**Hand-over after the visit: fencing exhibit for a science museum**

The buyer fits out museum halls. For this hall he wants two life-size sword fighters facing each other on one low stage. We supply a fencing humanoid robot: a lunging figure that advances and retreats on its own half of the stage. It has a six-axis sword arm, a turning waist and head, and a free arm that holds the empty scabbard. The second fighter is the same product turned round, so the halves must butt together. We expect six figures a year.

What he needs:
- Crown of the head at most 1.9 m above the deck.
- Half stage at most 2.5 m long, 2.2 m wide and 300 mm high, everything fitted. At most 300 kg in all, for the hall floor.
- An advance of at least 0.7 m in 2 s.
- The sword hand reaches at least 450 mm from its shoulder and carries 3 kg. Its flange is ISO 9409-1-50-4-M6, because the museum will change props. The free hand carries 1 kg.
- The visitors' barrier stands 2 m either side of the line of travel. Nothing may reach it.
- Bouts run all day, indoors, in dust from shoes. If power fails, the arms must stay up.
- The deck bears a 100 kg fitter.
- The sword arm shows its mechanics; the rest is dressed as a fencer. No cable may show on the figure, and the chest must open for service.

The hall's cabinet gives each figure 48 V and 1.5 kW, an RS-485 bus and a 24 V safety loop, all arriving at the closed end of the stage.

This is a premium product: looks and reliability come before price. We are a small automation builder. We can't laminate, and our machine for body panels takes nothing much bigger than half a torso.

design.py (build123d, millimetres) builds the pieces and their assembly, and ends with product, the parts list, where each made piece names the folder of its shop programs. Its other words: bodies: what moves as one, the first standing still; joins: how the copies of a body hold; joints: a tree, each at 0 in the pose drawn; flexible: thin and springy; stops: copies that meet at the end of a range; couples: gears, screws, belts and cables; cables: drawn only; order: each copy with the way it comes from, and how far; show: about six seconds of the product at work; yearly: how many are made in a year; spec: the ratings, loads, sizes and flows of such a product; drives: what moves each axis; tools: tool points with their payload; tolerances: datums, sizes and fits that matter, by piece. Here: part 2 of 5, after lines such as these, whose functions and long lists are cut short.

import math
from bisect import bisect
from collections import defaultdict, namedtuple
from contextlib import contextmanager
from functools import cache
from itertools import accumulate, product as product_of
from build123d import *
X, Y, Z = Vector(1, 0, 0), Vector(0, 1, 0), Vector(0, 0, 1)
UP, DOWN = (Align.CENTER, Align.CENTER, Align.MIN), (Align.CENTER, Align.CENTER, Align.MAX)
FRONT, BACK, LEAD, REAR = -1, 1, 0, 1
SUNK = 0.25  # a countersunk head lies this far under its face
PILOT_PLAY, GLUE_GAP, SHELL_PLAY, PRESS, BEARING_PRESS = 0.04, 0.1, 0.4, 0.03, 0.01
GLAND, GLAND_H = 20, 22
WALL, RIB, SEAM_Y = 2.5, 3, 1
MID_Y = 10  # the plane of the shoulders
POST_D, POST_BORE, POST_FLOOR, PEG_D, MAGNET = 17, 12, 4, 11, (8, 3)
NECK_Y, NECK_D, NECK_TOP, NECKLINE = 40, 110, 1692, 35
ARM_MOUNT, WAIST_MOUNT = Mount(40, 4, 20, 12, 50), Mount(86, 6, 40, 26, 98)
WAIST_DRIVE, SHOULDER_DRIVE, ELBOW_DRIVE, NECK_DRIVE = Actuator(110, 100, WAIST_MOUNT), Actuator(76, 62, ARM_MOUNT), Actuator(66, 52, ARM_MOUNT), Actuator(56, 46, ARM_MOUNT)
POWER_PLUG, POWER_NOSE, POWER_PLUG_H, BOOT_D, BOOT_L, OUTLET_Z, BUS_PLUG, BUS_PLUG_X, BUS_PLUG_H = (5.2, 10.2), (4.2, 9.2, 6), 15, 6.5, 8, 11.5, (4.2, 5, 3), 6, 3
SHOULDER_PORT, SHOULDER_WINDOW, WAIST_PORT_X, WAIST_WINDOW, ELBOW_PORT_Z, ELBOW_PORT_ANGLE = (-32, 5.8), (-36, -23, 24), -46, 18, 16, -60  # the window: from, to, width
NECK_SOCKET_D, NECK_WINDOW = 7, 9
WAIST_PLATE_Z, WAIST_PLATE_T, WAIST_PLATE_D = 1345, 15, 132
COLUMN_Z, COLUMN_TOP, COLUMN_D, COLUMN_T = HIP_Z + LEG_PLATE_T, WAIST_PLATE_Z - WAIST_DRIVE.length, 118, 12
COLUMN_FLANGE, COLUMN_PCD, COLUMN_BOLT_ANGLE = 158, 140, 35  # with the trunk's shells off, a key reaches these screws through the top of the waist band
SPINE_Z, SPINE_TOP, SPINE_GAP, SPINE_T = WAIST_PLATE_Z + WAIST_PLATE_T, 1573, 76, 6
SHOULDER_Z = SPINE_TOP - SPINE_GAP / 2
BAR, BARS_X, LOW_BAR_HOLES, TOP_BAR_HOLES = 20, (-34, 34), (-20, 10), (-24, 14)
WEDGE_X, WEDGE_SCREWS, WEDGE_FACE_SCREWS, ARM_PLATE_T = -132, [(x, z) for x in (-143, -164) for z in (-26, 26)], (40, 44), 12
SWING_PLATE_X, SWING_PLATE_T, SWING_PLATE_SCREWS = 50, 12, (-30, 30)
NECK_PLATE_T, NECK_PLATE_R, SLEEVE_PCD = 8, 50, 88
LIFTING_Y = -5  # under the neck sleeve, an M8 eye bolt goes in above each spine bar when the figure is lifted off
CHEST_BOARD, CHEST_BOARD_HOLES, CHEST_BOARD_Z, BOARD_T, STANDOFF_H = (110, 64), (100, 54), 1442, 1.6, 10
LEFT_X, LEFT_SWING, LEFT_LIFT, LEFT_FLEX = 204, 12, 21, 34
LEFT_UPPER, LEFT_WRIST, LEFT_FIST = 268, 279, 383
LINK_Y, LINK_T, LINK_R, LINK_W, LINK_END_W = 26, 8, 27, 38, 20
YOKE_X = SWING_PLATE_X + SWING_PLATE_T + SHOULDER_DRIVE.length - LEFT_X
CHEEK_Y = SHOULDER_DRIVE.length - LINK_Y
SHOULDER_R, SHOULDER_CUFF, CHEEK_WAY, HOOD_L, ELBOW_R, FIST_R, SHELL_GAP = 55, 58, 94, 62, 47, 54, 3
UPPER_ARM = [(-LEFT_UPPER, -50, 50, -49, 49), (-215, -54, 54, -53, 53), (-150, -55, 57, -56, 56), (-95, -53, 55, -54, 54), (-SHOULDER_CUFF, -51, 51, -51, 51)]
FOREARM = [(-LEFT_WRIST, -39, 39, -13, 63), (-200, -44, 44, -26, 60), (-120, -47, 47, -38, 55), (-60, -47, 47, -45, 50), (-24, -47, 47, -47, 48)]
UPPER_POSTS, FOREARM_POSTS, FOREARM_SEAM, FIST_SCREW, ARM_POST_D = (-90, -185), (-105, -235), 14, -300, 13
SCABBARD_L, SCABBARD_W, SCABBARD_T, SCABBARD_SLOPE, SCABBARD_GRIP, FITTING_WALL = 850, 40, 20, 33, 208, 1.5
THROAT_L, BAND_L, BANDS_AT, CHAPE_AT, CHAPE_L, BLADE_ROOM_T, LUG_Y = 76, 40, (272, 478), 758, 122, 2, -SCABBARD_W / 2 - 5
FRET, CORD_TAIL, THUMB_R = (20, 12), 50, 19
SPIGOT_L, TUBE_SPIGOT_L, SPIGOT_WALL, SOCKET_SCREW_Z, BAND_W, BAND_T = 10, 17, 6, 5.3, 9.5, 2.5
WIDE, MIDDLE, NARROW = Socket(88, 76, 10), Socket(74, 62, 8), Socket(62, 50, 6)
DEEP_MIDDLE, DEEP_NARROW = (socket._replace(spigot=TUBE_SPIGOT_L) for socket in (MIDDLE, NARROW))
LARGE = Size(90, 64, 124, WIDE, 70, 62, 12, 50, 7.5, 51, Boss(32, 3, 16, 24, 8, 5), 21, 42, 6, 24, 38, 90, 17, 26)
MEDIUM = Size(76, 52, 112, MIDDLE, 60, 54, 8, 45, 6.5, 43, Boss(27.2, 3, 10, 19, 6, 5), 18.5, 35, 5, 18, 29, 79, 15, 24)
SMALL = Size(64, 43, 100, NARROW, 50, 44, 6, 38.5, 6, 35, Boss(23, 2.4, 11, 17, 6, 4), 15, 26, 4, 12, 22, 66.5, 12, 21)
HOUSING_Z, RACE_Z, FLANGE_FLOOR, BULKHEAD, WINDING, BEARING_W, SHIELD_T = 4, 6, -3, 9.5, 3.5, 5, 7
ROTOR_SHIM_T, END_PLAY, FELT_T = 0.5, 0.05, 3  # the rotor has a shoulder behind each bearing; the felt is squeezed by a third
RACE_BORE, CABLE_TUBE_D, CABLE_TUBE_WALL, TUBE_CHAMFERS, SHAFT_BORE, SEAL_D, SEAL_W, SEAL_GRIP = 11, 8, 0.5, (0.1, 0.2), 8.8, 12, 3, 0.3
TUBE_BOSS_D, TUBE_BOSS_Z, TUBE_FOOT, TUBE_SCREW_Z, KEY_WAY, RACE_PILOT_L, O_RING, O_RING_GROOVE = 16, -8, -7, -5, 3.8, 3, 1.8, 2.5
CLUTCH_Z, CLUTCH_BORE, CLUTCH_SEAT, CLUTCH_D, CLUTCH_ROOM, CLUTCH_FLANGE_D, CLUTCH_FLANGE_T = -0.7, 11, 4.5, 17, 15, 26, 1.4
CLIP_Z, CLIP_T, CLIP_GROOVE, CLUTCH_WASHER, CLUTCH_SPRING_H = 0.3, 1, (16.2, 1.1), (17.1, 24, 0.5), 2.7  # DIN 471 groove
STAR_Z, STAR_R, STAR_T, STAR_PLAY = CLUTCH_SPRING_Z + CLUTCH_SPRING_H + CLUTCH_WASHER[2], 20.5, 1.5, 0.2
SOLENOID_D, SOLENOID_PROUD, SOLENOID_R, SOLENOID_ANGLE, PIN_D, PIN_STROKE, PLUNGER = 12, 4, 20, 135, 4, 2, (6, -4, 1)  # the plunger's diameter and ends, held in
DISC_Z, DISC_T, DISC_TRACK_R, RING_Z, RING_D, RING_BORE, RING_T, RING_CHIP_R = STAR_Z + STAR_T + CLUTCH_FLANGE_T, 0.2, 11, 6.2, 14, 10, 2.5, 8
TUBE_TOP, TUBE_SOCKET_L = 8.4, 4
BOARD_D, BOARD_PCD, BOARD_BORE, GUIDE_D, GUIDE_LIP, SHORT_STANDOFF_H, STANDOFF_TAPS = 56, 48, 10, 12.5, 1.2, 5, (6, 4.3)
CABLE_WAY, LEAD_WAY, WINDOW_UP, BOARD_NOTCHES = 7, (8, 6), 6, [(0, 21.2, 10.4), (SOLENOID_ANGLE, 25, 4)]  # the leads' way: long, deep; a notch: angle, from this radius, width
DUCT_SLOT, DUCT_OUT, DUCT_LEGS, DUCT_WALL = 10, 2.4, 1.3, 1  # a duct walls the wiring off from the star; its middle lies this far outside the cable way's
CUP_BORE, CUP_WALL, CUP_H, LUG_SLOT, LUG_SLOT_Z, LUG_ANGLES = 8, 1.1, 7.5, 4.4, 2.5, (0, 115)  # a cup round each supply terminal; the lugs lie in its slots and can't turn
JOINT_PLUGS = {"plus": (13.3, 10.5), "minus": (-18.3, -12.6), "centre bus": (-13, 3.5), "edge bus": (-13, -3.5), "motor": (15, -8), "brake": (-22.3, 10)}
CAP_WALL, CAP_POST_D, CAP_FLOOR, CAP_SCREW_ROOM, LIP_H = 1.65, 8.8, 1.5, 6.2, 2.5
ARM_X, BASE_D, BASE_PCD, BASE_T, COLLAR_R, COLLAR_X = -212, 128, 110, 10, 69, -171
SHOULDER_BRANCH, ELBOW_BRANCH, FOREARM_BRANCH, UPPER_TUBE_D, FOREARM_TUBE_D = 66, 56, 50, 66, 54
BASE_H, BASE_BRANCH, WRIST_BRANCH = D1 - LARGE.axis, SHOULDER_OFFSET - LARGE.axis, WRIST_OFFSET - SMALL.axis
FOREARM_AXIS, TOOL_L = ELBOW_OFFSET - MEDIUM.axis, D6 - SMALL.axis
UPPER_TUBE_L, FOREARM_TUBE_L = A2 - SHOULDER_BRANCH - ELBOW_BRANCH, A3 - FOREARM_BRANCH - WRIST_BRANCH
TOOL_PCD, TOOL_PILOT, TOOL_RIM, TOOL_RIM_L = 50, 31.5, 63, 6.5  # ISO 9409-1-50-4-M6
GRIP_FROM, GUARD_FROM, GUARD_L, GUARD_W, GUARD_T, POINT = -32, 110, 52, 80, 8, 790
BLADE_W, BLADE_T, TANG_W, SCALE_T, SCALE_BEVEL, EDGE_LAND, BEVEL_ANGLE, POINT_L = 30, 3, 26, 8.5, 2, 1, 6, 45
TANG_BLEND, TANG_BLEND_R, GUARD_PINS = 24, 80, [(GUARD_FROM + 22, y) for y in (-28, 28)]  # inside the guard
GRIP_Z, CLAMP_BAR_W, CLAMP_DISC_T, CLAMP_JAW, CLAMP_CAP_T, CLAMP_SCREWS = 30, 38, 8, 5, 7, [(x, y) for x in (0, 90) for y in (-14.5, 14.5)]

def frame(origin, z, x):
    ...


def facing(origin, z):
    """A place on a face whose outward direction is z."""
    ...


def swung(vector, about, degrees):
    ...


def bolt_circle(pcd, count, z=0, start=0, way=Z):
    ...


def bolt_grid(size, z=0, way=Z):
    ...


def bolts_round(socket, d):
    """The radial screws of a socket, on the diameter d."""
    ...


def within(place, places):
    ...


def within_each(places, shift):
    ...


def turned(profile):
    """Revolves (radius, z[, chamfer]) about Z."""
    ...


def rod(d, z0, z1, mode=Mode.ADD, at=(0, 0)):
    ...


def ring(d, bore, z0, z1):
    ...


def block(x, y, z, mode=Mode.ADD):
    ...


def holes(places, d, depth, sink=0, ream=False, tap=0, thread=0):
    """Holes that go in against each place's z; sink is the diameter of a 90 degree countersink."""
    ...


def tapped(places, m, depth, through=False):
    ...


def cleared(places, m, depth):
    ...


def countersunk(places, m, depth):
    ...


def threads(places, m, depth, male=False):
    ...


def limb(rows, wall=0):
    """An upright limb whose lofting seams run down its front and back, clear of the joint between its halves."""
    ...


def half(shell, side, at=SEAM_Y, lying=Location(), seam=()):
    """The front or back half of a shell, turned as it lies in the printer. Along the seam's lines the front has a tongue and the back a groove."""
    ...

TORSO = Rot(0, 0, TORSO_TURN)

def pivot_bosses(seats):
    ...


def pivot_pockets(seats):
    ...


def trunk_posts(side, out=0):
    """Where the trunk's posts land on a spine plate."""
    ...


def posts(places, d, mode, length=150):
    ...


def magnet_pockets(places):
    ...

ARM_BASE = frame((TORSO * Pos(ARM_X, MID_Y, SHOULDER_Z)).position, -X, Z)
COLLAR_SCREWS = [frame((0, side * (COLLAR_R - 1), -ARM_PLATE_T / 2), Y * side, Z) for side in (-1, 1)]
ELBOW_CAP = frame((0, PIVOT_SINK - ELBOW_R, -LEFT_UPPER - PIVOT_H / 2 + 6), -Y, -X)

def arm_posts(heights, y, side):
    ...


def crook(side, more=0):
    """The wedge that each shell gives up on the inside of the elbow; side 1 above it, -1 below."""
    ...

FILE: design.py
def arm_half(shell, side, seam, heights, link_y):
    """Half of an arm shell. Tapping screws go in from behind, through the link, into the posts of the front half."""
    face = link_y + LINK_T * (side == BACK)
    with BuildPart() as piece:
        add(half(shell, side, seam))
        if (seam - face) * side > 0:
            posts(arm_posts(heights, face, side), ARM_POST_D, Mode.ADD, abs(seam - face))
        if side == BACK:
            posts(arm_posts(heights, face + POST_FLOOR, BACK), 8.5, Mode.SUBTRACT)
            holes(arm_posts(heights, face + POST_FLOOR, BACK), 3.9, POST_FLOOR)
        else:
            holes(arm_posts(heights, face, BACK), 2.7, 12)
    return piece.part


@cache
def shoulder_shell():
    with BuildPart() as shell:
        for wall, mode in ((0, Mode.ADD), (WALL, Mode.SUBTRACT)):
            r, cuff = SHOULDER_R - wall, UPPER_ARM[-1][2] - 1 - wall
            with BuildSketch(Plane.YZ):
                with BuildLine():
                    ThreePointArc((0, r), (r * math.sqrt(0.5), r * math.sqrt(0.5)), (r, 0))
                    TangentArc((r, 0), (cuff, -SHOULDER_CUFF), tangent=(0, -1))
                    Polyline((cuff, -SHOULDER_CUFF), (0, -SHOULDER_CUFF), (0, r))
                make_face()
            revolve(axis=Axis.Z, mode=mode)
        posts([facing((0, CHEEK_Y - 2, 0), Y)], CHEEK_WAY, Mode.SUBTRACT)  # the yoke's cheek swings here
    return shell.part


def make_shoulder_cap(side):
    return half(shoulder_shell(), side, SEAM_Y)


YOKE_MAGNETS = [facing((0, CHEEK_Y + LINK_T - SUNK, side * ARM_MOUNT.pcd / 2), Y) for side in (-1, 1)]  # on the heads of two screws


def yoke_dome(wall, face):
    """A ball that runs on toward the trunk as a hood over the lift actuator's plugs"""
    r = SHOULDER_R + 2 - wall
    with BuildPart() as solid:
        with BuildSketch(Plane.XZ):
            with BuildLine():
                Polyline((r, 0), (-HOOD_L - wall, 0), (-HOOD_L - wall, r), (0, r))
                RadiusArc((0, r), (r, 0), r)
            make_face()
        revolve(axis=Axis.X)
        split(bisect_by=Plane.XZ.offset(-face), keep=Keep.BOTTOM)
    return solid.part


def make_yoke_cover():
    def along_cheek(width, height, mode):
        with BuildSketch(Plane.XZ.offset(-CHEEK_Y)) as outline:
            with Locations((YOKE_X / 2, 0)):
                SlotCenterToCenter(-YOKE_X, width)
        extrude(outline.sketch, -height, mode=mode)
    with BuildPart() as room:
        add(yoke_dome(WALL, CHEEK_Y + LINK_T))
        along_cheek(2 * LINK_R - 4, SHOULDER_R, Mode.INTERSECT)
        posts(within_each(YOKE_MAGNETS, Pos(0, 0, 1)), PEG_D + 1, Mode.SUBTRACT)
    with BuildPart() as cover:
        add(yoke_dome(0, CHEEK_Y + 1))
        with BuildSketch(Plane.XZ.offset(-CHEEK_Y)):  # the shoulder cap turns round the skirt
            Circle(2 * HOOD_L)
            Circle(CHEEK_WAY / 2 - 2, mode=Mode.SUBTRACT)
        extrude(amount=-LINK_T, mode=Mode.SUBTRACT)
        add(room.part, mode=Mode.SUBTRACT)
        along_cheek(2 * (LINK_R + SHELL_PLAY), LINK_T, Mode.SUBTRACT)
        magnet_pockets(YOKE_MAGNETS)
    return cover.part


def upper_arm_body(wall):
    elbow = Pos(0, 0, -LEFT_UPPER)
    with BuildPart() as solid:
        add(limb(UPPER_ARM, wall))
        if wall:
            split(bisect_by=Plane.XY.offset(wall - LEFT_UPPER))
        add(elbow * crook(1, wall), mode=Mode.SUBTRACT)
        with Locations(elbow):
            Sphere(ELBOW_R - wall, rotation=(90, 0, 40))
    return solid.part


@cache
def upper_arm_shell():
    with BuildPart() as room:
        add(upper_arm_body(WALL))
        posts(arm_posts(UPPER_POSTS, -LINK_Y - LINK_T, FRONT) + arm_posts(UPPER_POSTS, SEAM_Y, BACK), ARM_POST_D, Mode.SUBTRACT)
        pivot_bosses([ELBOW_CAP])
    with BuildPart() as shell:
        add(upper_arm_body(0))
        add(room.part, mode=Mode.SUBTRACT)
        posts([facing((0, LINK_Y - 2, -LEFT_UPPER), Y)], 2 * (ELBOW_R - 3), Mode.SUBTRACT)  # the forearm's ear turns here
        pivot_pockets([ELBOW_CAP])
    return shell.part


def make_upper_arm(side):
    return arm_half(upper_arm_shell(), side, SEAM_Y, UPPER_POSTS, -LINK_Y - LINK_T)


def forearm_body(wall):
    with BuildPart() as ear:
        Sphere(ELBOW_R + 1.5 - wall, rotation=(90, 0, 0))
        split(bisect_by=Plane.XZ.offset(-LINK_Y - 1 + bool(wall)), keep=Keep.BOTTOM)
    with BuildPart() as socket:
        Sphere(ELBOW_R + SHELL_GAP, rotation=(90, 0, 0))
        split(bisect_by=Plane.XZ.offset(-LINK_Y - 1))
    with BuildPart() as solid:
        add(limb(FOREARM, wall))
        add(crook(-1, wall), mode=Mode.SUBTRACT)
        if wall:
            split(bisect_by=Plane.XY.offset(wall - LEFT_WRIST))
        else:
            add(socket.part, mode=Mode.SUBTRACT)
        add(ear.part)
    return solid.part


@cache
def forearm_shell():
    with BuildPart() as room:
        add(forearm_body(WALL))
        posts(arm_posts(FOREARM_POSTS, FOREARM_SEAM, FRONT) + arm_posts(FOREARM_POSTS, LINK_Y + LINK_T, BACK), ARM_POST_D, Mode.SUBTRACT)
    with BuildPart() as shell:
        add(forearm_body(0))
        add(room.part, mode=Mode.SUBTRACT)
        rod(44, -LEFT_WRIST - 1, 5 - LEFT_WRIST, Mode.SUBTRACT, (0, LINK_Y + LINK_T / 2))
    return shell.part


def make_forearm(side):
    return arm_half(forearm_shell(), side, FOREARM_SEAM, FOREARM_POSTS, LINK_Y)


YOKE = TORSO * Pos(LEFT_X, MID_Y, SHOULDER_Z) * Rot(-LEFT_SWING, 0, 0)
UPPER = YOKE * Rot(0, -LEFT_LIFT, 0)
FORE = UPPER * Pos(0, 0, -LEFT_UPPER) * Rot(0, LEFT_FLEX, 0)
FIST = FORE * Pos(0, LINK_Y + LINK_T / 2, -LEFT_FIST)
SCABBARD = frame(FIST.position, -Y, swung(X, Y, SCABBARD_SLOPE)) * Pos(-SCABBARD_GRIP, 0, 0)
FIST_SEAT = facing((0, 13, LEFT_FIST + FIST_SCREW), Y)


def sheath(more, x0, x1):
    """The scabbard's outside, grown by more."""
    with BuildPart() as solid:
        with BuildSketch(Plane.YZ.offset(x0)):
            SlotOverall(SCABBARD_W + 2 * more, SCABBARD_T + 2 * more)
        extrude(amount=x1 - x0)
    return solid.part


def make_fist():
    held, wrist = FIST.inverse() * SCABBARD, LEFT_FIST - LEFT_WRIST
    with BuildPart() as room:
        Sphere(FIST_R - RIB)
        add(held * sheath(RIB, 0, 2 * SCABBARD_GRIP), mode=Mode.SUBTRACT)
    with BuildPart() as fist:
        with BuildSketch(Plane.XZ):
            with BuildLine():
                ball = CenterArc((0, 0), FIST_R, -90, 140)
                ThreePointArc(ball @ 1, (24, 58), (20, wrist - 22))
                Polyline((20, wrist - 22), (20, wrist + 8), (0, wrist + 8), ball @ 0)
            make_face()
        revolve(axis=Axis.Z)
        with Locations(held * Pos(SCABBARD_GRIP - FIST_R + THUMB_R + 5, SCABBARD_W / 2 + 7, 0)):
            Sphere(THUMB_R)
        add(room.part, mode=Mode.SUBTRACT)
        add(held * sheath(GLUE_GAP, 0, 2 * SCABBARD_GRIP), mode=Mode.SUBTRACT)
        with Locations(held * Pos(SCABBARD_GRIP, 0, 0)):
            Cylinder(6, SCABBARD_T + 4 * RIB, mode=Mode.SUBTRACT)  # lets the powder out
        block((-LINK_END_W / 2 - SHELL_PLAY, LINK_END_W / 2 + SHELL_PLAY), (-LINK_T / 2 - SHELL_PLAY, LINK_T / 2), (LEFT_FIST + FIST_SCREW - 15, wrist + 8), Mode.SUBTRACT)
        posts([FIST_SEAT], 8.5, Mode.SUBTRACT)
        cleared([FIST_SEAT], 4, 10)
    return fist.part


def blade_room(past):
    """The groove in each half of the scabbard, drawn on past its mouth."""
    length = POINT - GUARD_FROM + past
    return Pos(length / 2 - past, 0) * RectangleRounded(length, BLADE_W + 1, 6).face()


def make_scabbard_half():
    groove = blade_room(20)
    with BuildPart() as wood:
        add(sheath(0, 0, SCABBARD_L))
        split(bisect_by=Plane.XY)
        extrude(groove, BLADE_ROOM_T, mode=Mode.SUBTRACT)
    return wood.part


def fitting(length, lug=None):
    """A sleeve with a bead at each end, a pierced window in each face, and a lug for the cord. The wood is sanded to fit it."""
    add(sheath(FITTING_WALL, 0, length))
    for x in (0, length - 4):
        add(sheath(FITTING_WALL + 1, x, x + 4))
    with BuildSketch() as window:
        with Locations((length / 2, 0)):
            SlotOverall(*FRET)
    extrude(window.sketch, SCABBARD_T, both=True, mode=Mode.SUBTRACT)
    if lug:
        with Locations((lug, LUG_Y, 0)):
            Cylinder(7, 4)
            Cylinder(3, 4, mode=Mode.SUBTRACT)


def make_scabbard_throat():
    with BuildPart() as throat:
        fitting(THROAT_L, THROAT_L - 12)
        add(sheath(GLUE_GAP, 2, THROAT_L), mode=Mode.SUBTRACT)
        block((0, 2), (-BLADE_W / 2 - 1, BLADE_W / 2 + 1), (-2.5, 2.5), Mode.SUBTRACT)
    return throat.part


def make_scabbard_band():
    with BuildPart() as band:
        fitting(BAND_L, 12)
        add(sheath(GLUE_GAP, 0, BAND_L), mode=Mode.SUBTRACT)
    return band.part


def make_scabbard_chape():
    w, t = SCABBARD_W / 2 + FITTING_WALL, SCABBARD_T / 2 + FITTING_WALL
    with BuildPart() as chape:
        with BuildSketch():
            with BuildLine():
                Polyline((CHAPE_L - w, w), (-20, w), (-20, -w), (CHAPE_L - w, -w))
                ThreePointArc((CHAPE_L - w, -w), (CHAPE_L, 0), (CHAPE_L - w, w))
            make_face()
        extrude(amount=t, both=True)
        fillet([e for e in chape.edges() if abs(e.center().Z) > 1 and e.center().X > 0], t - 0.5)
        split(bisect_by=Plane.YZ)
        add(sheath(FITTING_WALL + 1, 0, 4))
        add(sheath(GLUE_GAP, 0, SCABBARD_L - CHAPE_AT), mode=Mode.SUBTRACT)
    return chape.part


# ======== Sword arm: joints. z runs from the socket that holds the output flange toward the cap ========

def stator_d(size):
    return size.d - 26


def top_bore(size):
    return size.d - 7


def rim_z(size):
    return size.axis + size.socket.d / 2 + 1.5


def shield_top(size):
    return size.floor + SHIELD_T


def board_z(size):
    return shield_top(size) + STANDOFF_H


def cable_r(size):
    return size.d / 2 - 8


def branch_mouth(size, length):
    return frame((length, 0, size.axis), X, Z)


def gear_bolts(size, z, way=-Z):
    return bolt_circle(size.gear_pcd, size.gear_screws, z, 180 / size.gear_screws, way)


def hub_bolts(size, z, way=-Z):
    return bolt_circle(size.hub_pcd, 6, z, 30, way)


def hub_dowel(size, z, way):
    return [facing((size.hub_pcd / 2, 0, z), way)]


def cup_bolts(size, z):
    return bolt_circle(size.boss.pcd, size.boss.screws, z, 0)


def gear_screw_l(size):
    return 5 * math.ceil((size.gear_top - RACE_Z + 5) / 5)


def tack_bolts(size, z, way=-Z):
    """Two screws that keep the gear together, meshed, while it is out of its housing."""
    return bolt_circle(size.gear_pcd, 2, z, 0, way)


def tack_screw_l(size):
    return 5 * math.floor((size.gear_top - RACE_Z - 1) / 5)


def spline_z(size):
    return size.gear_top - size.spline_h


def shield_bolts(size, z):
    return bolt_circle(top_bore(size) - 8, 3, z, 90)


def board_bolts(z):
    return bolt_circle(BOARD_PCD, 3, z, 60)


def rotor_seal_d(size):
    return size.bearing - 3


def bearing_seat_d(size):
    """Only the inner rings are pressed. The outer rings slide in: the front one is bonded, the rear one floats."""
    return size.bearing + PILOT_PLAY / 2


def housing_bores(size):
    """(diameter, from, to) of the seats, as machined from the output end and from the cap end."""
    seat, relief = size.gear_top + BULKHEAD, size.gear_top + 1
    return ([(size.gear, HOUSING_Z, size.gear_top), (size.cup + 2, size.gear_top, relief), (rotor_seal_d(size), relief, relief + SEAL_W)],
            [(top_bore(size), rim_z(size) + LIP_H, size.floor), (stator_d(size), size.floor, seat + WINDING), (stator_d(size) - 4, seat + WINDING, seat),
             (bearing_seat_d(size), seat, seat - BEARING_W), (size.bearing - 4, seat - BEARING_W, size.gear_top)])


def socket_bores(socket, room):
    """(diameter, from, to) under a socket's mouth; room is how deep it may be hollowed."""
    return [(socket.bore, 0, -socket.spigot - 0.5)] + [(socket.bore - 8, -socket.spigot - 0.5, -room)] * (room > socket.spigot + 3)


def cut_socket(mouth, socket, room):
    with Locations(mouth):
        for d, z0, z1 in socket_bores(socket, room):
            rod(d, z0, z1, Mode.SUBTRACT)
    add(mouth * (Solid.make_cylinder(socket.d / 2 + 1, BAND_W, Plane.YX) - Solid.make_cylinder(socket.d / 2 - 1, BAND_W, Plane.YX)), mode=Mode.SUBTRACT)
    add(mouth * Solid.make_cone(socket.bore / 2 + 0.5, socket.bore / 2, 0.5, Plane.YX), mode=Mode.SUBTRACT)


def socket_holes(mouth, socket):
    countersunk(within(mouth, bolts_round(socket, socket.d - 2)), 3, (socket.d - socket.bore) / 2 - 0.5)


def cable_window(size, length):
    """(place, diameter, depth) of the way from the branch to the drilling that leads up to the board."""
    return facing((length - SPIGOT_L, 0, size.axis + WINDOW_UP), X), 16, length - SPIGOT_L - cable_r(size) + CABLE_WAY / 2 + 0.5


def housing(size, socket, length):
    mouth, rim = branch_mouth(size, length), rim_z(size)
    with BuildPart() as casting:
        rod(size.d, HOUSING_Z, rim)
        rod(size.d - 4, rim, rim + LIP_H)
        with Locations(mouth):
            Cylinder(socket.d / 2, length, align=DOWN)
        for d, z0, z1 in sum(housing_bores(size), []):
            rod(d, z0, z1, Mode.SUBTRACT)
        add(Solid.make_cone(size.gear / 2 + 0.5, size.gear / 2, 0.5, Plane.XY.offset(HOUSING_Z)), mode=Mode.SUBTRACT)
        add(Solid.make_cone(rotor_seal_d(size) / 2 + 0.3, rotor_seal_d(size) / 2, 0.3, Plane.XY.offset(size.gear_top + 1)), mode=Mode.SUBTRACT)
        add(Solid.make_cone(top_bore(size) / 2 + 0.5, top_bore(size) / 2, 0.5, Plane.YX.offset(-rim - LIP_H)), mode=Mode.SUBTRACT)
        cut_socket(mouth, socket, length - size.d / 2)
        window, d, depth = cable_window(size, length)
        with Locations(window):
            Cylinder(d / 2, depth, align=DOWN, mode=Mode.SUBTRACT)
        with BuildSketch(Plane.XY.offset(size.floor)):
            with Locations((cable_r(size) - LEAD_WAY[0] / 2, 0)):
                SlotCenterToCenter(LEAD_WAY[0], CABLE_WAY + 1)  # the motor's leads come out here
        extrude(amount=-LEAD_WAY[1], mode=Mode.SUBTRACT)
        holes([Pos(cable_r(size), 0, size.floor - LEAD_WAY[1])], CABLE_WAY, size.floor - LEAD_WAY[1] - size.axis - WINDOW_UP)
        tapped(gear_bolts(size, size.gear_top), 3, RACE_Z + gear_screw_l(size) - size.gear_top + 1)
        tapped(shield_bolts(size, size.floor), 3, 6)
        socket_holes(mouth, socket)
    return casting.part


def make_base_housing():
    return housing(LARGE, WIDE, BASE_BRANCH)


def make_shoulder_housing():
    return housing(LARGE, DEEP_MIDDLE, SHOULDER_BRANCH)


def make_elbow_housing():
    return housing(MEDIUM, DEEP_MIDDLE, ELBOW_BRANCH)


def make_wrist_housing():
    return housing(SMALL, NARROW, WRIST_BRANCH)


FOREARM_MOUTHS = (frame((0, 0, 0), -Z, X), frame((FOREARM_BRANCH, 0, FOREARM_AXIS), X, Z))
FOREARM_TOP, FOREARM_ROUND, FOREARM_ROOMS = FOREARM_AXIS + 38, 6, (FOREARM_AXIS + 22, FOREARM_BRANCH - 15)


def make_forearm_elbow():
    with BuildPart() as casting:
        rod(MIDDLE.d, 0, FOREARM_TOP)
        fillet(casting.edges().sort_by(Axis.Z)[-1], FOREARM_ROUND)
        with Locations(FOREARM_MOUTHS[1]):
            Cylinder(NARROW.d / 2, FOREARM_BRANCH, align=DOWN)
        for mouth, socket, room in zip(FOREARM_MOUTHS, (MIDDLE, DEEP_NARROW), FOREARM_ROOMS):
            cut_socket(mouth, socket, room)
        for mouth, socket in zip(FOREARM_MOUTHS, (MIDDLE, NARROW)):
            socket_holes(mouth, socket)
    return casting.part


def spigot_r(socket):
    return (socket.bore - PILOT_PLAY) / 2


def spigot_holes(mouth, socket, wall=SPIGOT_WALL):
    tapped(within(mouth, bolts_round(socket, 2 * spigot_r(socket))), 3, wall + 0.3, through=True)


def tube_screw(r):
    return facing((-r, 0, TUBE_SCREW_Z), -X)


def flange_recess(size):
    return size.socket.bore - 2 * SPIGOT_WALL


def make_output_flange(size):
    socket, hub, pilot, top = size.socket, size.gear_pcd / 2 - 5.5, (RACE_BORE - PILOT_PLAY) / 2, RACE_Z + RACE_PILOT_L
    inside, bore, lip = flange_recess(size) / 2, (CABLE_TUBE_D + 0.05) / 2, CABLE_TUBE_D / 2 - CABLE_TUBE_WALL
    with BuildPart() as flange:
        turned([(lip, TUBE_BOSS_Z, 0.5), (inside, TUBE_BOSS_Z), (inside, -SPIGOT_L), (spigot_r(socket), -SPIGOT_L, 0.5), (spigot_r(socket), 0), (socket.d / 2 - 1, 0), (socket.d / 2 - 1, 2),
                (hub, 2), (hub, RACE_Z), (pilot, RACE_Z), (pilot, top, 0.3), (bore, top, 0.3), (bore, TUBE_FOOT), (lip, TUBE_FOOT)])
        with BuildSketch(Plane.XY.offset(TUBE_BOSS_Z)):
            Circle(inside)
            Circle(TUBE_BOSS_D / 2, mode=Mode.SUBTRACT)
        extrude(amount=FLANGE_FLOOR - TUBE_BOSS_Z, mode=Mode.SUBTRACT)
        cleared(hub_bolts(size, RACE_Z, Z), size.hub_screw, RACE_Z - FLANGE_FLOOR)
        holes(hub_dowel(size, RACE_Z, Z), 3, RACE_Z - FLANGE_FLOOR, ream=True)
        spigot_holes(Location(), socket)
        holes([tube_screw(spigot_r(socket))], KEY_WAY, SPIGOT_WALL + 0.3)
        tapped([tube_screw(TUBE_BOSS_D / 2)], 3, TUBE_BOSS_D / 2 - bore + 0.4, through=True)
    return flange.part


def make_gear_spacer(size):
    r, bore, top = (size.gear - PILOT_PLAY) / 2, size.cup / 2 + 1, spline_z(size)
    with BuildPart() as spacer:
        turned([(bore, size.race_top), (r, size.race_top, 0.3), (r, top, 0.3), (bore, top)])
        holes(gear_bolts(size, top, Z) + tack_bolts(size, top, Z), 3.2, top - size.race_top)
    return spacer.part


def shaft_seats(size):
    """(diameter, from, to) of the ground seats: wave generator, both bearings, clutch hub."""
    hub = shield_top(size) + CLUTCH_Z
    return [(size.shaft - 1 + PRESS, spline_z(size), size.gear_top), (size.shaft + BEARING_PRESS, size.gear_top, size.gear_top + BULKHEAD),
            (size.shaft + BEARING_PRESS, size.floor, hub), (CLUTCH_BORE + PRESS, hub, hub + CLUTCH_SEAT)]


def make_rotor_shaft(size, stock=0):
    """With stock, the shaft as it leaves the lathe."""
    (hub, low, _), (r, _, seat), _, (clutch, shoulder, top) = [(d / 2 + stock, z0, z1) for d, z0, z1 in shaft_seats(size)]
    bore, body, lead = SHAFT_BORE / 2, size.shaft / 2 + 1.25, 0.2 + stock
    with BuildPart() as shaft:
        turned([(bore, low), (hub, low, lead + 0.1), (hub, size.gear_top), (r, size.gear_top, lead), (r, seat), (body, seat), (body, size.floor), (r, size.floor),
                (r, shoulder, lead), (clutch, shoulder), (clutch, top, lead), (bore, top)])
    return shaft.part


def solenoid_at(z):
    return Pos(swung(X * SOLENOID_R, Z, SOLENOID_ANGLE) + Z * z)


def make_end_shield(size):
    r, top, shoulder = (top_bore(size) - PILOT_PLAY) / 2, shield_top(size), size.floor + BEARING_W + ROTOR_SHIM_T + END_PLAY
    seat = bearing_seat_d(size) / 2
    with BuildPart() as shield:
        turned([(seat, size.floor, 0.3), (r, size.floor, 0.3), (r, top), (seat - 1.5, top), (seat - 1.5, shoulder), (seat, shoulder)])
        with BuildSketch(Plane.XY.offset(size.floor)):
            with Locations((cable_r(size) + DUCT_OUT + 5, 0)):
                SlotCenterToCenter(10, DUCT_SLOT)  # open to the rim, so that the motor's leads keep their plug
        extrude(amount=SHIELD_T, mode=Mode.SUBTRACT)
        cleared(shield_bolts(size, top), 3, SHIELD_T)
        tapped(board_bolts(top), 3, SHIELD_T, through=True)
        holes([solenoid_at(top)], SOLENOID_D + 0.05, SHIELD_T)
    return shield.part


def make_lead_duct():
    r = DUCT_SLOT / 2 - GLUE_GAP
    with BuildPart() as duct:
        with BuildSketch():
            with Locations((r, 0)):
                SlotCenterToCenter(2 * r, 2 * r)
                SlotCenterToCenter(2 * r, 2 * (r - DUCT_WALL), mode=Mode.SUBTRACT)
            split(bisect_by=Plane.YZ.offset(DUCT_LEGS), keep=Keep.BOTTOM)
        extrude(amount=SHIELD_T + STANDOFF_H + BOARD_T + 0.5)
    return duct.part


def make_clutch_hub():
    bore, r, flange, room = CLUTCH_BORE / 2, (CLUTCH_D - PILOT_PLAY) / 2, CLUTCH_FLANGE_D / 2, CLUTCH_ROOM / 2
    seat, top = CLUTCH_Z + CLUTCH_SEAT, DISC_Z + 2 * DISC_T
    with BuildPart() as hub:
        turned([(bore, CLUTCH_Z, 0.2), (r, CLUTCH_Z, 0.2), (r, STAR_Z + STAR_T), (flange, STAR_Z + STAR_T), (flange, DISC_Z), (r, DISC_Z), (r, top, 0.15), (room, top), (room, seat), (bore, seat)])
        with BuildSketch(Plane.XY.offset(CLIP_Z)):
            Circle(flange)
            Circle(CLIP_GROOVE[0] / 2, mode=Mode.SUBTRACT)
        extrude(amount=CLIP_GROOVE[1], mode=Mode.SUBTRACT)
    return hub.part

def make_brake_star():
    with BuildPart() as star:
        with BuildSketch() as outline:
            Circle(STAR_R - 6)
            with PolarLocations(STAR_R / 2, 6, SOLENOID_ANGLE + 30):
                Rectangle(STAR_R, 4)
            fillet(outline.vertices(), 0.5)
            Circle((CLUTCH_D + STAR_PLAY) / 2, mode=Mode.SUBTRACT)
        extrude(amount=STAR_T)
    return star.part


def make_encoder_hub():
    """Sits on the cable tube's end, with a shoulder for the magnet and a journal for the guide."""
    r, bore, lip, seat = CABLE_TUBE_D / 2, (CABLE_TUBE_D + 0.05) / 2, CABLE_TUBE_D / 2 - CABLE_TUBE_WALL, (RING_BORE - PILOT_PLAY) / 2
    low, neck, top = TUBE_TOP - TUBE_SOCKET_L, RING_Z + RING_T + 0.5, STANDOFF_H + BOARD_T - 0.2
    with BuildPart() as hub:
        turned([(bore, low, 0.3), (seat + 1, low), (seat + 1, RING_Z), (seat, RING_Z), (seat, neck, 0.3), (r, neck), (r, top, 0.1), (lip, top, 0.2), (lip, TUBE_TOP), (bore, TUBE_TOP)])
    return hub.part


def make_tube_guide():
    """Carries the encoder hub's journal, centres the board's chip on its magnet, and keeps the cores off both edges."""
    seat, bore, lip, top = (BOARD_BORE - GLUE_GAP) / 2, (CABLE_TUBE_D + 0.05) / 2, CABLE_TUBE_D / 2 - CABLE_TUBE_WALL, BOARD_T + GUIDE_LIP
    with BuildPart() as guide:
        turned([(bore, 0, 0.3), (seat, 0, 0.2), (seat, BOARD_T), (GUIDE_D / 2, BOARD_T), (GUIDE_D / 2, top, 0.3), (lip + 1.5, top), (lip + 0.4, top - 0.3), (lip, top - 0.8), (lip, BOARD_T), (bore, BOARD_T)])
    return guide.part


def make_cable_tube(size):
    outer, inner, top = CABLE_TUBE_D / 2, CABLE_TUBE_D / 2 - CABLE_TUBE_WALL, shield_top(size) + TUBE_TOP
    outside, inside = TUBE_CHAMFERS
    with BuildPart() as tube:
        turned([(inner, TUBE_FOOT, inside), (outer, TUBE_FOOT, outside), (outer, top, outside), (inner, top, inside)])
    return tube.part


def make_dust_seal(size):
    with BuildPart() as felt:
        ring(size.socket.d - 4, size.gear + 2, HOUSING_Z - FELT_T, HOUSING_Z)
    return felt.part


def make_driver_board():
    with BuildPart() as board:
        ring(BOARD_D, BOARD_BORE, 0, BOARD_T)
        with BuildSketch():
            for angle, r, width in BOARD_NOTCHES:
                with PolarLocations(r + 10, 1, angle):
                    SlotOverall(20, width)
        extrude(amount=BOARD_T, mode=Mode.SUBTRACT)
        holes(board_bolts(BOARD_T), 3.2, BOARD_T)
    return board.part


def terminal(name):
    """On the board's top; x points to the hollow shaft."""
    at = Vector(JOINT_PLUGS[name])
    return frame(at + Z * BOARD_T, Z, -at)


def make_terminal_cup():
    with BuildPart() as cup:
        ring(CUP_BORE + 2 * CUP_WALL, CUP_BORE, 0, CUP_H)
        for angle in LUG_ANGLES:
            with Locations(Rot(0, 0, angle)):
                block((0, CUP_BORE), (-LUG_SLOT / 2, LUG_SLOT / 2), (LUG_SLOT_Z, CUP_H), Mode.SUBTRACT)
    return cup.part


def cap_posts(size, up=0):
    return board_bolts(board_z(size) + BOARD_T + SHORT_STANDOFF_H + up)


def make_joint_cap(size):
    def dome(wall):
        r, top, edge = size.d / 2 - wall, size.cap - wall, 5 - wall
        with BuildPart() as solid:
            with BuildSketch(Plane.XZ) as outline:
                with BuildLine():
                    Polyline((0, top), (0, rim_z(size)), (r, rim_z(size)), (r, top - 3))
                    TangentArc((0, top), (r, top - 3), tangent=(1, 0))
                make_face()
                fillet(outline.vertices().group_by(Axis.X)[-1].sort_by(Axis.Y)[-1], edge)
            revolve(axis=Axis.Z)
        return solid.part
    with BuildPart() as room:
        add(dome(CAP_WALL))
        posts(cap_posts(size), CAP_POST_D, Mode.SUBTRACT)
    with BuildPart() as cap:
        add(dome(0))
        add(room.part, mode=Mode.SUBTRACT)
        posts(cap_posts(size), CAP_POST_D, Mode.ADD, CAP_FLOOR)
        posts(cap_posts(size, CAP_FLOOR), CAP_SCREW_ROOM, Mode.SUBTRACT)
        cleared(cap_posts(size, CAP_FLOOR), 3, CAP_FLOOR)
    return cap.part


def make_joint_band(socket):
    with BuildPart() as band:
        ring(socket.d + 1, socket.d + 1 - 2 * BAND_T, -BAND_W, 2)  # 2 under its seat, so that it grips
    return band.part


def socket_profile(socket, z, way=1):
    """From the outside, over a socket's mouth at z, to its floor."""
    return [(socket.d / 2, z - way * BAND_W), (socket.d / 2 - 1, z - way * BAND_W), (socket.d / 2 - 1, z), (socket.bore / 2, z, 0.5), (socket.bore / 2, z - way * (SPIGOT_L + 0.5))]


BASE_BOLTS = bolt_circle(BASE_PCD, 4, BASE_T, 45)


def make_arm_base():
    bore = WIDE.bore / 2 - 2
    with BuildPart() as base:
        turned([(bore, 0, 0.5), (BASE_D / 2, 0, 0.5), (BASE_D / 2, BASE_T, 2), (48, BASE_T), (46, 24), (WIDE.d / 2, 46), *socket_profile(WIDE, BASE_H), (bore, BASE_H - SPIGOT_L - 0.5)])
        cleared(BASE_BOLTS, 6, BASE_T)
        holes([Pos(BASE_PCD / 2, 0, BASE_T)], 5, BASE_T, ream=True)
        socket_holes(Pos(0, 0, BASE_H), WIDE)
    return base.part


def tube_mouths(length):
    return Location(), frame((0, 0, length), -Z, X)


def link_tube(socket, far_socket, d, length):
    r, bore, low, high = spigot_r(socket), socket.bore / 2 - 4.5, -socket.spigot, length + far_socket.spigot
    with BuildPart() as tube:
        turned([(bore, low, 0.5), (r, low, 0.5), (r, 0), (d / 2, 0), (d / 2, length), (r, length), (r, high, 0.5), (bore, high, 0.5)])
        for mouth in tube_mouths(length):
            spigot_holes(mouth, socket, 4.5)
    return tube.part


def make_upper_arm_tube():
    return link_tube(DEEP_MIDDLE, DEEP_MIDDLE, UPPER_TUBE_D, UPPER_TUBE_L)


def make_forearm_tube():
    return link_tube(DEEP_NARROW, NARROW, FOREARM_TUBE_D, FOREARM_TUBE_L)


TOOL_MOUTH = frame((0, 0, -TOOL_L), -Z, X)


def tool_bolts(z):
    return bolt_circle(TOOL_PCD, 4, z, 45)


def make_tool_flange():
    rim = (TOOL_RIM - PILOT_PLAY / 2) / 2
    with BuildPart() as flange:
        turned([(10, -6), (TOOL_PILOT / 2, -6), (TOOL_PILOT / 2, 0, 0.5), (rim, 0, 0.5), (rim, -TOOL_RIM_L), (NARROW.d / 2, -TOOL_RIM_L - 0.5),
                *socket_profile(NARROW, -TOOL_L, -1), (20, SPIGOT_L + 0.5 - TOOL_L), (20, -14), (10, -14)])
        tapped(tool_bolts(0), 6, 10)
        holes([Pos(TOOL_PCD / 2, 0, 0)], 6, 9, ream=True)
        socket_holes(TOOL_MOUTH, NARROW)
    return flange.part


# Bought parts of a joint

def make_circular_spline(size):
    with BuildPart() as spline:
        ring(size.gear - PILOT_PLAY, size.cup + 0.6, spline_z(size), size.gear_top)
        holes(gear_bolts(size, size.gear_top, Z), 3.4, size.spline_h)
        tapped(tack_bolts(size, spline_z(size)), 3, size.spline_h, through=True)
    return spline.part


def spline_threads(size):
    return threads(tack_bolts(size, spline_z(size)), 3, size.spline_h)


def make_flexspline(size):
    r, boss, bore, inside = size.cup / 2, size.boss.d / 2, size.boss.bore / 2, size.race_top + size.boss.t
    with BuildPart() as cup:
        turned([(bore, size.race_top), (boss, size.race_top), (boss, inside - 1), (r, inside - 1), (r, size.gear_top), (r - 0.6, size.gear_top), (r - 0.6, inside - 0.5),
                (boss, inside - 0.5), (boss, inside), (bore, inside)])
        cleared(cup_bolts(size, inside), size.boss.screw, size.boss.t)
    return cup.part


def make_wave_generator(size):
    r, bore, low, seal = size.cup / 2 - 0.7, (size.shaft - 1) / 2, spline_z(size), SEAL_D / 2
    with BuildPart() as plug:
        turned([(seal, low - SEAL_W, 0.3), (bore + 2, low - SEAL_W), (bore + 2, low), (r, low), (r, size.gear_top), (r - 5, size.gear_top), (r - 5, low + 3), (bore + 2, low + 3),
                (bore + 2, size.gear_top), (bore, size.gear_top), (bore, low), (seal, low)])
    return plug.part


def make_lip_seal(shaft, d):
    """With its lip as it stands free, inside the shaft's diameter."""
    r, lip = d / 2, shaft / 2 - SEAL_GRIP
    with BuildPart() as seal:
        turned([(lip, 0.5), (lip + 1, 1.8), (r - 0.7, 1.8), (r - 0.7, 0), (r, 0), (r, SEAL_W), (lip + 0.8, SEAL_W), (lip, 1.5)])
    return seal.part


def make_rotor_seal(size):
    return make_lip_seal(size.shaft, rotor_seal_d(size))


def make_o_ring():
    with BuildPart() as o_ring:
        Torus((CABLE_TUBE_D + O_RING) / 2, O_RING / 2)
    return o_ring.part


def race_r(size):
    return size.gear_pcd / 2 - 4.5


def make_output_bearing_outer(size):
    with BuildPart() as race:
        ring(size.gear - PILOT_PLAY, 2 * race_r(size) + 0.1, RACE_Z, size.race_top)
        holes(gear_bolts(size, size.race_top, Z) + tack_bolts(size, size.race_top, Z), 3.2, size.race_top - RACE_Z)
    return race.part


def make_output_bearing_inner(size):
    bore, pilot, cup, width = CABLE_TUBE_D / 2 + 0.2, RACE_BORE / 2, (size.boss.bore - PILOT_PLAY) / 2, size.race_top - RACE_Z
    groove = RACE_Z + RACE_PILOT_L + O_RING_GROOVE
    with BuildPart() as race:
        turned([(pilot, RACE_Z, 0.3), (race_r(size), RACE_Z), (race_r(size), size.race_top), (cup, size.race_top), (cup, size.race_top + 2, 0.3), (bore, size.race_top + 2),
                (bore, groove), (pilot, groove)])
        tapped(cup_bolts(size, size.race_top), size.boss.screw, width, through=True)
        tapped(hub_bolts(size, RACE_Z), size.hub_screw, width, through=True)
        holes(hub_dowel(size, RACE_Z, -Z), 3.02, 5)
    return race.part


def race_threads(size):
    width = size.race_top - RACE_Z
    return threads(cup_bolts(size, size.race_top), size.boss.screw, width) + threads(hub_bolts(size, RACE_Z), size.hub_screw, width)


def stack_z(size):
    return size.gear_top + BULKHEAD + WINDING


def make_stator(size):
    with BuildPart() as stator:
        rod(stator_d(size) - PILOT_PLAY, stack_z(size), stack_z(size) + size.stack)
        rod(stator_d(size) - 6, stack_z(size) - 2.5, stack_z(size) + size.stack + 2.5)  # end windings
        rod(size.stator_bore, 0, size.floor, Mode.SUBTRACT)
    return stator.part


def make_rotor(size):
    with BuildPart() as rotor:
        ring(size.stator_bore - 1, size.shaft + 2.5 + PILOT_PLAY, stack_z(size), stack_z(size) + size.stack)
    return rotor.part


RACEWAY = (1.75, 3.25)


def make_bearing_inner(size):
    with BuildPart() as race:
        bore, r = size.shaft / 2, size.shaft / 2 + 1.45
        turned([(bore, 0), (r, 0), (r, RACEWAY[0]), (r - 0.4, RACEWAY[0]), (r - 0.4, RACEWAY[1]), (r, RACEWAY[1]), (r, BEARING_W), (bore, BEARING_W)])
    return race.part


def make_bearing_outer(size):
    with BuildPart() as race:
        turned([(size.shaft / 2 + 1.5, 0), (size.bearing / 2, 0, 0.3), (size.bearing / 2, BEARING_W, 0.3), (size.shaft / 2 + 1.5, BEARING_W)])
        ring(size.shaft + 4, size.shaft + 2.2, RACEWAY[0] + 0.02, RACEWAY[1] - 0.02)  # the row of balls
    return race.part


def make_rotor_shim(size):
    return make_washer(size.bearing - 4, size.bearing - 0.2, ROTOR_SHIM_T)


def make_clutch_spring():
    return make_washer(CLUTCH_D + 0.3, CLUTCH_WASHER[1] - 0.3, CLUTCH_SPRING_H)


def make_circlip():
    r = CLIP_GROOVE[0] / 2
    with BuildPart() as clip:
        with BuildSketch():
            with Locations((-0.5, 0)):
                Circle(r + 1.8)
            with Locations((r + 1.7, -2.4), (r + 1.7, 2.4)):
                Circle(1.9)
                Circle(0.85, mode=Mode.SUBTRACT)
            Circle(r, mode=Mode.SUBTRACT)
            Rectangle(2 * r, 1.6, align=(Align.MIN, Align.CENTER), mode=Mode.SUBTRACT)
        extrude(amount=CLIP_T)
    return clip.part


def make_brake_solenoid():
    with BuildPart() as solenoid:
        rod(SOLENOID_D, -SHIELD_T, 0)
        rod(SOLENOID_D + 1, 0, SOLENOID_PROUD)
        rod(PLUNGER[0] + 0.1, PLUNGER[1], PLUNGER[2] + PIN_STROKE, Mode.SUBTRACT)
        rod(PIN_D + 0.05, PLUNGER[2], SOLENOID_PROUD, Mode.SUBTRACT)
    return solenoid.part


def make_brake_pin():
    """Held in by its coil; without current the solenoid's own spring lifts it between the star's arms."""
    with BuildPart() as pin:
        turned([(0, PLUNGER[1]), (PLUNGER[0] / 2, PLUNGER[1]), (PLUNGER[0] / 2, PLUNGER[2]), (PIN_D / 2, PLUNGER[2]), (PIN_D / 2, STAR_Z - 0.5, 0.2), (0, STAR_Z - 0.5)])
    return pin.part


def make_code_disc():
    return make_washer(CLUTCH_D, CLUTCH_FLANGE_D, DISC_T)


def make_output_encoder_ring():
    return make_washer(RING_BORE, RING_D, RING_T)


def make_standoff(height, tapped_l):
    with BuildPart() as standoff:
        with BuildSketch():
            RegularPolygon(2.5, 6, major_radius=False)
        extrude(amount=height)
        rod(3, -5, 0)
        rod(3, height - tapped_l, height, Mode.SUBTRACT)
    return standoff.part


# ======== Sword: x toward the point, z along the tool axis ========

BLADE_FROM = GUARD_FROM + GUARD_L - 14
BLADE_EDGE = [(BLADE_FROM, BLADE_W / 2), (POINT - POINT_L, BLADE_W / 2 - 3), (POINT, 2)]
GRIP_PINS = (GRIP_FROM + 25, GUARD_FROM - 25)


def make_blade():
    with BuildPart() as blade:
        with BuildSketch() as outline:
            upper = [(GRIP_FROM, TANG_W / 2), (BLADE_FROM - TANG_BLEND, TANG_W / 2), *BLADE_EDGE]
            Polygon(*[(x, -y) for x, y in upper], *upper[::-1], align=None)
            fillet(outline.vertices().filter_by_position(Axis.X, BLADE_FROM - TANG_BLEND - 1, BLADE_FROM + 1), TANG_BLEND_R)
            fillet(outline.vertices().filter_by_position(Axis.X, POINT - POINT_L - 1, POINT - POINT_L + 1), 100)
            fillet(outline.vertices().group_by(Axis.X)[-1], 1.5)  # a blunt point and edges for the stage
        extrude(amount=BLADE_T)
        holes([Pos(x, 0, BLADE_T) for x in GRIP_PINS], 4 + GLUE_GAP, BLADE_T)
        for (x0, y0), (x1, y1) in zip(BLADE_EDGE, BLADE_EDGE[1:]):
            for edge, face in product_of((-1, 1), repeat=2):
                out = Vector(y0 - y1, edge * (x1 - x0)).normalized()
                normal = out * math.tan(math.radians(BEVEL_ANGLE)) + Z * face
                split(bisect_by=Plane((x0, edge * y0, (BLADE_T + face * EDGE_LAND) / 2), z_dir=normal), keep=Keep.BOTTOM)
    return blade.part


def make_grip_scale():
    with BuildPart() as scale_:
        block((GRIP_FROM, GUARD_FROM), (-TANG_W / 2, TANG_W / 2), (0, SCALE_T))
        chamfer(scale_.edges().filter_by(Axis.X).group_by(Axis.Z)[-1], SCALE_BEVEL)
        holes([Pos(x, 0, SCALE_T) for x in GRIP_PINS], 4, SCALE_T)
    return scale_.part


def make_guard_half():
    w, x = GUARD_W / 2, GUARD_FROM
    with BuildPart() as guard:
        with BuildSketch() as outline:
            with BuildLine():
                ThreePointArc((x, 17), (x + 10, 22), (x + 6, w - 6))
                ThreePointArc((x + 6, w - 6), (x + 16, w), (x + 30, w - 8))
                ThreePointArc((x + 30, w - 8), (x + 40, 22), (x + GUARD_L, 18))
                mirror(about=Plane.XZ)
                Line((x, 17), (x, -17))
                Line((x + GUARD_L, 18), (x + GUARD_L, -18))
            make_face()
        extrude(amount=GUARD_T)
        block((x, x + GUARD_L), (-BLADE_W / 2 - GLUE_GAP, BLADE_W / 2 + GLUE_GAP), (0, BLADE_T / 2 + GLUE_GAP), Mode.SUBTRACT)
        holes([facing((*at, 0), -Z) for at in GUARD_PINS], 4, 5.5, ream=True)
    return guard.part


CLAMP_TOP, CLAMP_CAP_Z = GRIP_Z - TANG_W / 2 + CLAMP_JAW, GRIP_Z + TANG_W / 2 - CLAMP_JAW
GRIP_T = 2 * SCALE_T + BLADE_T
GRIP_SLOT, CLAMP_PILOT_H, CLAMP_HEAD_ROOM = GRIP_T + 0.2, 3, 12
CLAMP_OUTLINE = Pos((GRIP_FROM + GUARD_FROM) / 2 - 2, 0) * RectangleRounded(GUARD_FROM - GRIP_FROM - 4, CLAMP_BAR_W, 4).face()


def clamp_bar(z0, z1, disc=False):
    with BuildSketch(Plane.XY.offset(z0)) as bar:
        add(CLAMP_OUTLINE)
        if disc:
            Circle(NARROW.d / 2)
            fillet([v for v in bar.vertices() if abs(math.hypot(v.X, v.Y) - NARROW.d / 2) < 0.01], 6.5)
    extrude(bar.sketch, z1 - z0)


def grip_groove():
    block((GRIP_FROM - 5, GUARD_FROM), (-GRIP_SLOT / 2, GRIP_SLOT / 2), (GRIP_Z - TANG_W / 2, GRIP_Z + TANG_W / 2), Mode.SUBTRACT)


def make_sword_clamp():
    with BuildPart() as clamp:
        clamp_bar(0, CLAMP_DISC_T, disc=True)
        clamp_bar(CLAMP_DISC_T, CLAMP_TOP)
        rod(TOOL_PILOT - PILOT_PLAY, -CLAMP_PILOT_H, 0)
        grip_groove()
        posts(tool_bolts(CLAMP_DISC_T), CLAMP_HEAD_ROOM, Mode.SUBTRACT)
        cleared(tool_bolts(CLAMP_DISC_T), 6, CLAMP_DISC_T)
        holes([Pos(TOOL_PCD / 2, 0, GRIP_Z - TANG_W / 2)], 6.05, GRIP_Z - TANG_W / 2)
        tapped([Pos(x, y, CLAMP_TOP) for x, y in CLAMP_SCREWS], 4, 10)
    return clamp.part


CLAMP_CAP_TOP = GRIP_Z + TANG_W / 2 + CLAMP_CAP_T


def make_sword_clamp_cap():
    with BuildPart() as cap:
        clamp_bar(CLAMP_CAP_Z, CLAMP_CAP_TOP)
        grip_groove()
        cleared([facing((x, y, CLAMP_CAP_Z), -Z) for x, y in CLAMP_SCREWS], 4, CLAMP_CAP_TOP - CLAMP_CAP_Z)
    return cap.part


# ======== Waist, torso frame and the free arm's links ========

COLUMN_BOLTS = [Pos(swung(X * way, Z, side * COLUMN_BOLT_ANGLE) * (COLUMN_PCD / 2) + Z * COLUMN_Z) for way in (-1, 1) for side in (-1, 1)]
COLUMN_SEAT = TORSO * frame((0, 0, COLUMN_TOP - COLUMN_T), -Z, Y)


def make_waist_column():
    r, pilot, room, foot = COLUMN_D / 2, WAIST_MOUNT.pilot / 2, WAIST_MOUNT.pcd / 2 + 7, COLUMN_Z + COLUMN_T
    with BuildPart() as column:
        turned([(room, COLUMN_Z, 1), (COLUMN_FLANGE / 2, COLUMN_Z, 0.5), (COLUMN_FLANGE / 2, foot, 0.5), (r, foot), (r, COLUMN_TOP, 0.5), (pilot, COLUMN_TOP, 0.5),
                (pilot, COLUMN_TOP - COLUMN_T, 1), (room, COLUMN_TOP - COLUMN_T)])
        cleared(within_each(COLUMN_BOLTS, Pos(0, 0, COLUMN_T)), 8, COLUMN_T)
        cleared(drive_bolts(COLUMN_SEAT, WAIST_MOUNT), WAIST_MOUNT.screw, COLUMN_T)
        drive_dowel(COLUMN_SEAT, COLUMN_T, WAIST_MOUNT)
    return column.part


WAIST_SEAT = frame((0, 0, SPINE_Z), Z, Y)
LOW_BAR_BOLTS = [Pos(x, MID_Y + y, SPINE_Z) for x in BARS_X for y in LOW_BAR_HOLES]


def make_waist_plate():
    r, pilot, web, bore = WAIST_PLATE_D / 2, WAIST_MOUNT.pilot / 2, WAIST_PLATE_Z + 3, GLAND / 2 - 2
    with BuildPart() as plate:
        turned([(pilot, WAIST_PLATE_Z, 0.5), (r, WAIST_PLATE_Z, 0.5), (r, SPINE_Z, 0.5), (bore, SPINE_Z), (bore, web), (pilot, web)])
        countersunk(drive_bolts(WAIST_SEAT, WAIST_MOUNT), WAIST_MOUNT.screw, WAIST_PLATE_T)
        drive_dowel(WAIST_SEAT, WAIST_PLATE_T, WAIST_MOUNT)
        holes([WAIST_SEAT * Pos(WAIST_PORT_X + BUS_PLUG_X / 2, 0, 0)], WAIST_WINDOW, WAIST_PLATE_T)
        tapped(LOW_BAR_BOLTS, 5, WAIST_PLATE_T, through=True)
        tapped([WAIST_SEAT], GLAND, SPINE_Z - web, through=True)
    return plate.part


def make_spine_bar(upper):
    with BuildPart() as bar:
        Box(BAR, SPINE_GAP, BAR)
        if upper:
            tapped([Pos(0, y, BAR / 2) for y in TOP_BAR_HOLES], 5, BAR, through=True)
            cleared([Pos(0, LIFTING_Y, BAR / 2)], 8, BAR)  # room for the eye bolt's end
        else:
            cleared([Pos(0, y, BAR / 2) for y in LOW_BAR_HOLES], 5, BAR)
        tapped([facing((0, side * SPINE_GAP / 2, 0), Y * side) for side in (FRONT, BACK)], 5, 7.5)
    return bar.part


SPINE_SCREWS = ([(x, z) for x in BARS_X for z in (SPINE_Z + BAR / 2, SPINE_TOP - BAR / 2)] + [(x, SHOULDER_Z + z) for x, z in WEDGE_SCREWS]
                + [(SWING_PLATE_X + SWING_PLATE_T / 2, SHOULDER_Z + z) for z in SWING_PLATE_SCREWS])
CHEST_BOARD_SEAT = frame((0, MID_Y + SPINE_GAP / 2, CHEST_BOARD_Z), -Y, X)


def spine_bolts(side):
    return [facing((x, MID_Y + side * (SPINE_GAP / 2 + SPINE_T), z), Y * side) for x, z in SPINE_SCREWS]


def chest_board_bolts(out):
    return within(CHEST_BOARD_SEAT, bolt_grid(CHEST_BOARD_HOLES, out))


def make_spine_plate(side):
    x0, x1, low = COLLAR_X - 3, SWING_PLATE_X + SWING_PLATE_T + 4, SHOULDER_Z - SPINE_GAP / 2
    with BuildPart() as plate:
        with BuildSketch(Plane.XZ.offset(-MID_Y - side * (SPINE_GAP + SPINE_T) / 2)) as outline:
            Polygon((-50, SPINE_Z), (50, SPINE_Z), (x1, SPINE_Z + 30), (x1, SPINE_TOP), (x0, SPINE_TOP), (x0, low), (-128, low), (-80, SPINE_Z + 45), align=None)
            fillet(outline.vertices(), 3)
            with Locations((0, SHOULDER_Z - 10)):
                RectangleRounded(60, 40, 10, mode=Mode.SUBTRACT)
            with Locations((-88, SHOULDER_Z - 2)):
                RectangleRounded(64, 46, 10, mode=Mode.SUBTRACT)
            with Locations((0, CHEST_BOARD_Z)):
                RectangleRounded(76, 64, 10, mode=Mode.SUBTRACT)
        extrude(amount=SPINE_T / 2, both=True)
        countersunk(spine_bolts(side), 5, SPINE_T)
        tapped(trunk_posts(side), 4, SPINE_T, through=True)
        if side == BACK:
            tapped(chest_board_bolts(0), 3, SPINE_T, through=True)
        else:
            holes(chest_board_bolts(SPINE_GAP + SPINE_T), 8, SPINE_T)  # a driver reaches the board's screws through these
    return plate.part


WEDGE_FACE = TORSO.inverse() * ARM_BASE * Pos(0, 0, -ARM_PLATE_T)
WEDGE_BOLTS = bolt_grid(WEDGE_FACE_SCREWS)
WEDGE_SHIFT = Pos(0, -5, 0)


def make_arm_wedge():
    with BuildPart() as wedge:
        block((ARM_X - 30, WEDGE_X), (MID_Y - SPINE_GAP / 2, MID_Y + SPINE_GAP / 2), (SHOULDER_Z - SPINE_GAP / 2, SPINE_TOP))
        split(bisect_by=Plane(WEDGE_FACE), keep=Keep.BOTTOM)
        holes([facing((WEDGE_X, MID_Y, SHOULDER_Z), X)], 25, 80)
        tapped(within(WEDGE_FACE * WEDGE_SHIFT, WEDGE_BOLTS), 6, 15)
        tapped([facing((x, MID_Y + side * SPINE_GAP / 2, SHOULDER_Z + z), Y * side) for x, z in WEDGE_SCREWS for side in (FRONT, BACK)], 5, 7.5)
    return wedge.part


def make_arm_plate():
    with BuildPart() as plate:
        turned([(11, -ARM_PLATE_T, 1), (BASE_D / 2, -ARM_PLATE_T, 0.5), (BASE_D / 2, 0, 0.5), (11, 0, 1)])
        countersunk(within(WEDGE_SHIFT, WEDGE_BOLTS), 6, ARM_PLATE_T)
        tapped(bolt_circle(BASE_PCD, 4, 0, 45), 6, ARM_PLATE_T, through=True)
        holes([Pos(BASE_PCD / 2, 0, 0)], 5, ARM_PLATE_T, ream=True)
        tapped(within_each(COLLAR_SCREWS, Pos(0, 0, BASE_D / 2 + 1 - COLLAR_R)), 3, 8)
    return plate.part


def drive_bolts(face, mount=ARM_MOUNT):
    """face lies on an actuator's axis, with z pointing the way the screws come from."""
    return within(face, bolt_circle(mount.pcd, 6, 0, 30))


def neck_socket(face):
    return face * Pos(-ARM_MOUNT.pcd / 2, 0, 0)


def port_window(face, thickness, further=0):
    """The opening over both ports of a shoulder actuator, drawn on further outward."""
    x0, x1, width = SHOULDER_WINDOW
    with BuildSketch(Plane(face)) as window:
        with Locations(((x0 - further + x1) / 2, 0)):
            RectangleRounded(x1 - x0 + further, width, 3)
    extrude(window.sketch, -thickness, mode=Mode.SUBTRACT)


def drive_dowel(face, thickness, mount=ARM_MOUNT):
    holes([face * Pos(mount.pcd / 2, 0, 0)], mount.screw + 0.05, thickness)


def drive_seat(face, thickness):
    countersunk(drive_bolts(face), ARM_MOUNT.screw, thickness)
    holes([face], ARM_MOUNT.pilot, thickness, ream=True)
    drive_dowel(face, thickness)


SWING_SEAT = frame((SWING_PLATE_X, MID_Y, SHOULDER_Z), -X, Z)


def make_swing_plate():
    with BuildPart() as plate:
        block((SWING_PLATE_X, SWING_PLATE_X + SWING_PLATE_T), (MID_Y - SPINE_GAP / 2, MID_Y + SPINE_GAP / 2), (SHOULDER_Z - SPINE_GAP / 2, SPINE_TOP))
        port_window(SWING_SEAT, SWING_PLATE_T, further=10)
        drive_seat(SWING_SEAT, SWING_PLATE_T)
        tapped([facing((SWING_PLATE_X + SWING_PLATE_T / 2, MID_Y + side * SPINE_GAP / 2, SHOULDER_Z + z), Y * side) for z in SWING_PLATE_SCREWS for side in (FRONT, BACK)], 5, 7.5)
    return plate.part


NECK_Z = SPINE_TOP + NECK_PLATE_T
NECK_SEAT = frame((0, NECK_Y, SPINE_TOP), -Z, Y)
TOP_BAR_BOLTS = [Pos(x, MID_Y + y, NECK_Z) for x in BARS_X for y in TOP_BAR_HOLES]
SLEEVE_BOLTS = within(Pos(0, NECK_Y, NECK_Z), bolt_circle(SLEEVE_PCD, 3, 0, 30))
LIFTING_EYES = [Pos(x, MID_Y + LIFTING_Y, NECK_Z) for x in BARS_X]


def make_neck_plate():
    with BuildPart() as plate:
        with BuildSketch(Plane.XY.offset(SPINE_TOP)) as outline:
            with Locations((0, NECK_Y)):
                Circle(NECK_PLATE_R + 1)
            with Locations((0, MID_Y - 4)):
                RectangleRounded(2 * BARS_X[1] + BAR + 2, 64, 6)
        extrude(amount=NECK_PLATE_T)
        drive_seat(NECK_SEAT, NECK_PLATE_T)
        holes([neck_socket(NECK_SEAT)], NECK_WINDOW, NECK_PLATE_T)
        countersunk(TOP_BAR_BOLTS, 5, NECK_PLATE_T)
        tapped(SLEEVE_BOLTS, 4, NECK_PLATE_T, through=True)
        tapped(LIFTING_EYES, 8, NECK_PLATE_T, through=True)
    return plate.part


HEAD_POST_Z = NECK_Z + NECK_DRIVE.length
HEAD_POST_SEAT = frame((0, 0, HEAD_POST_Z + LINK_T), Z, X)
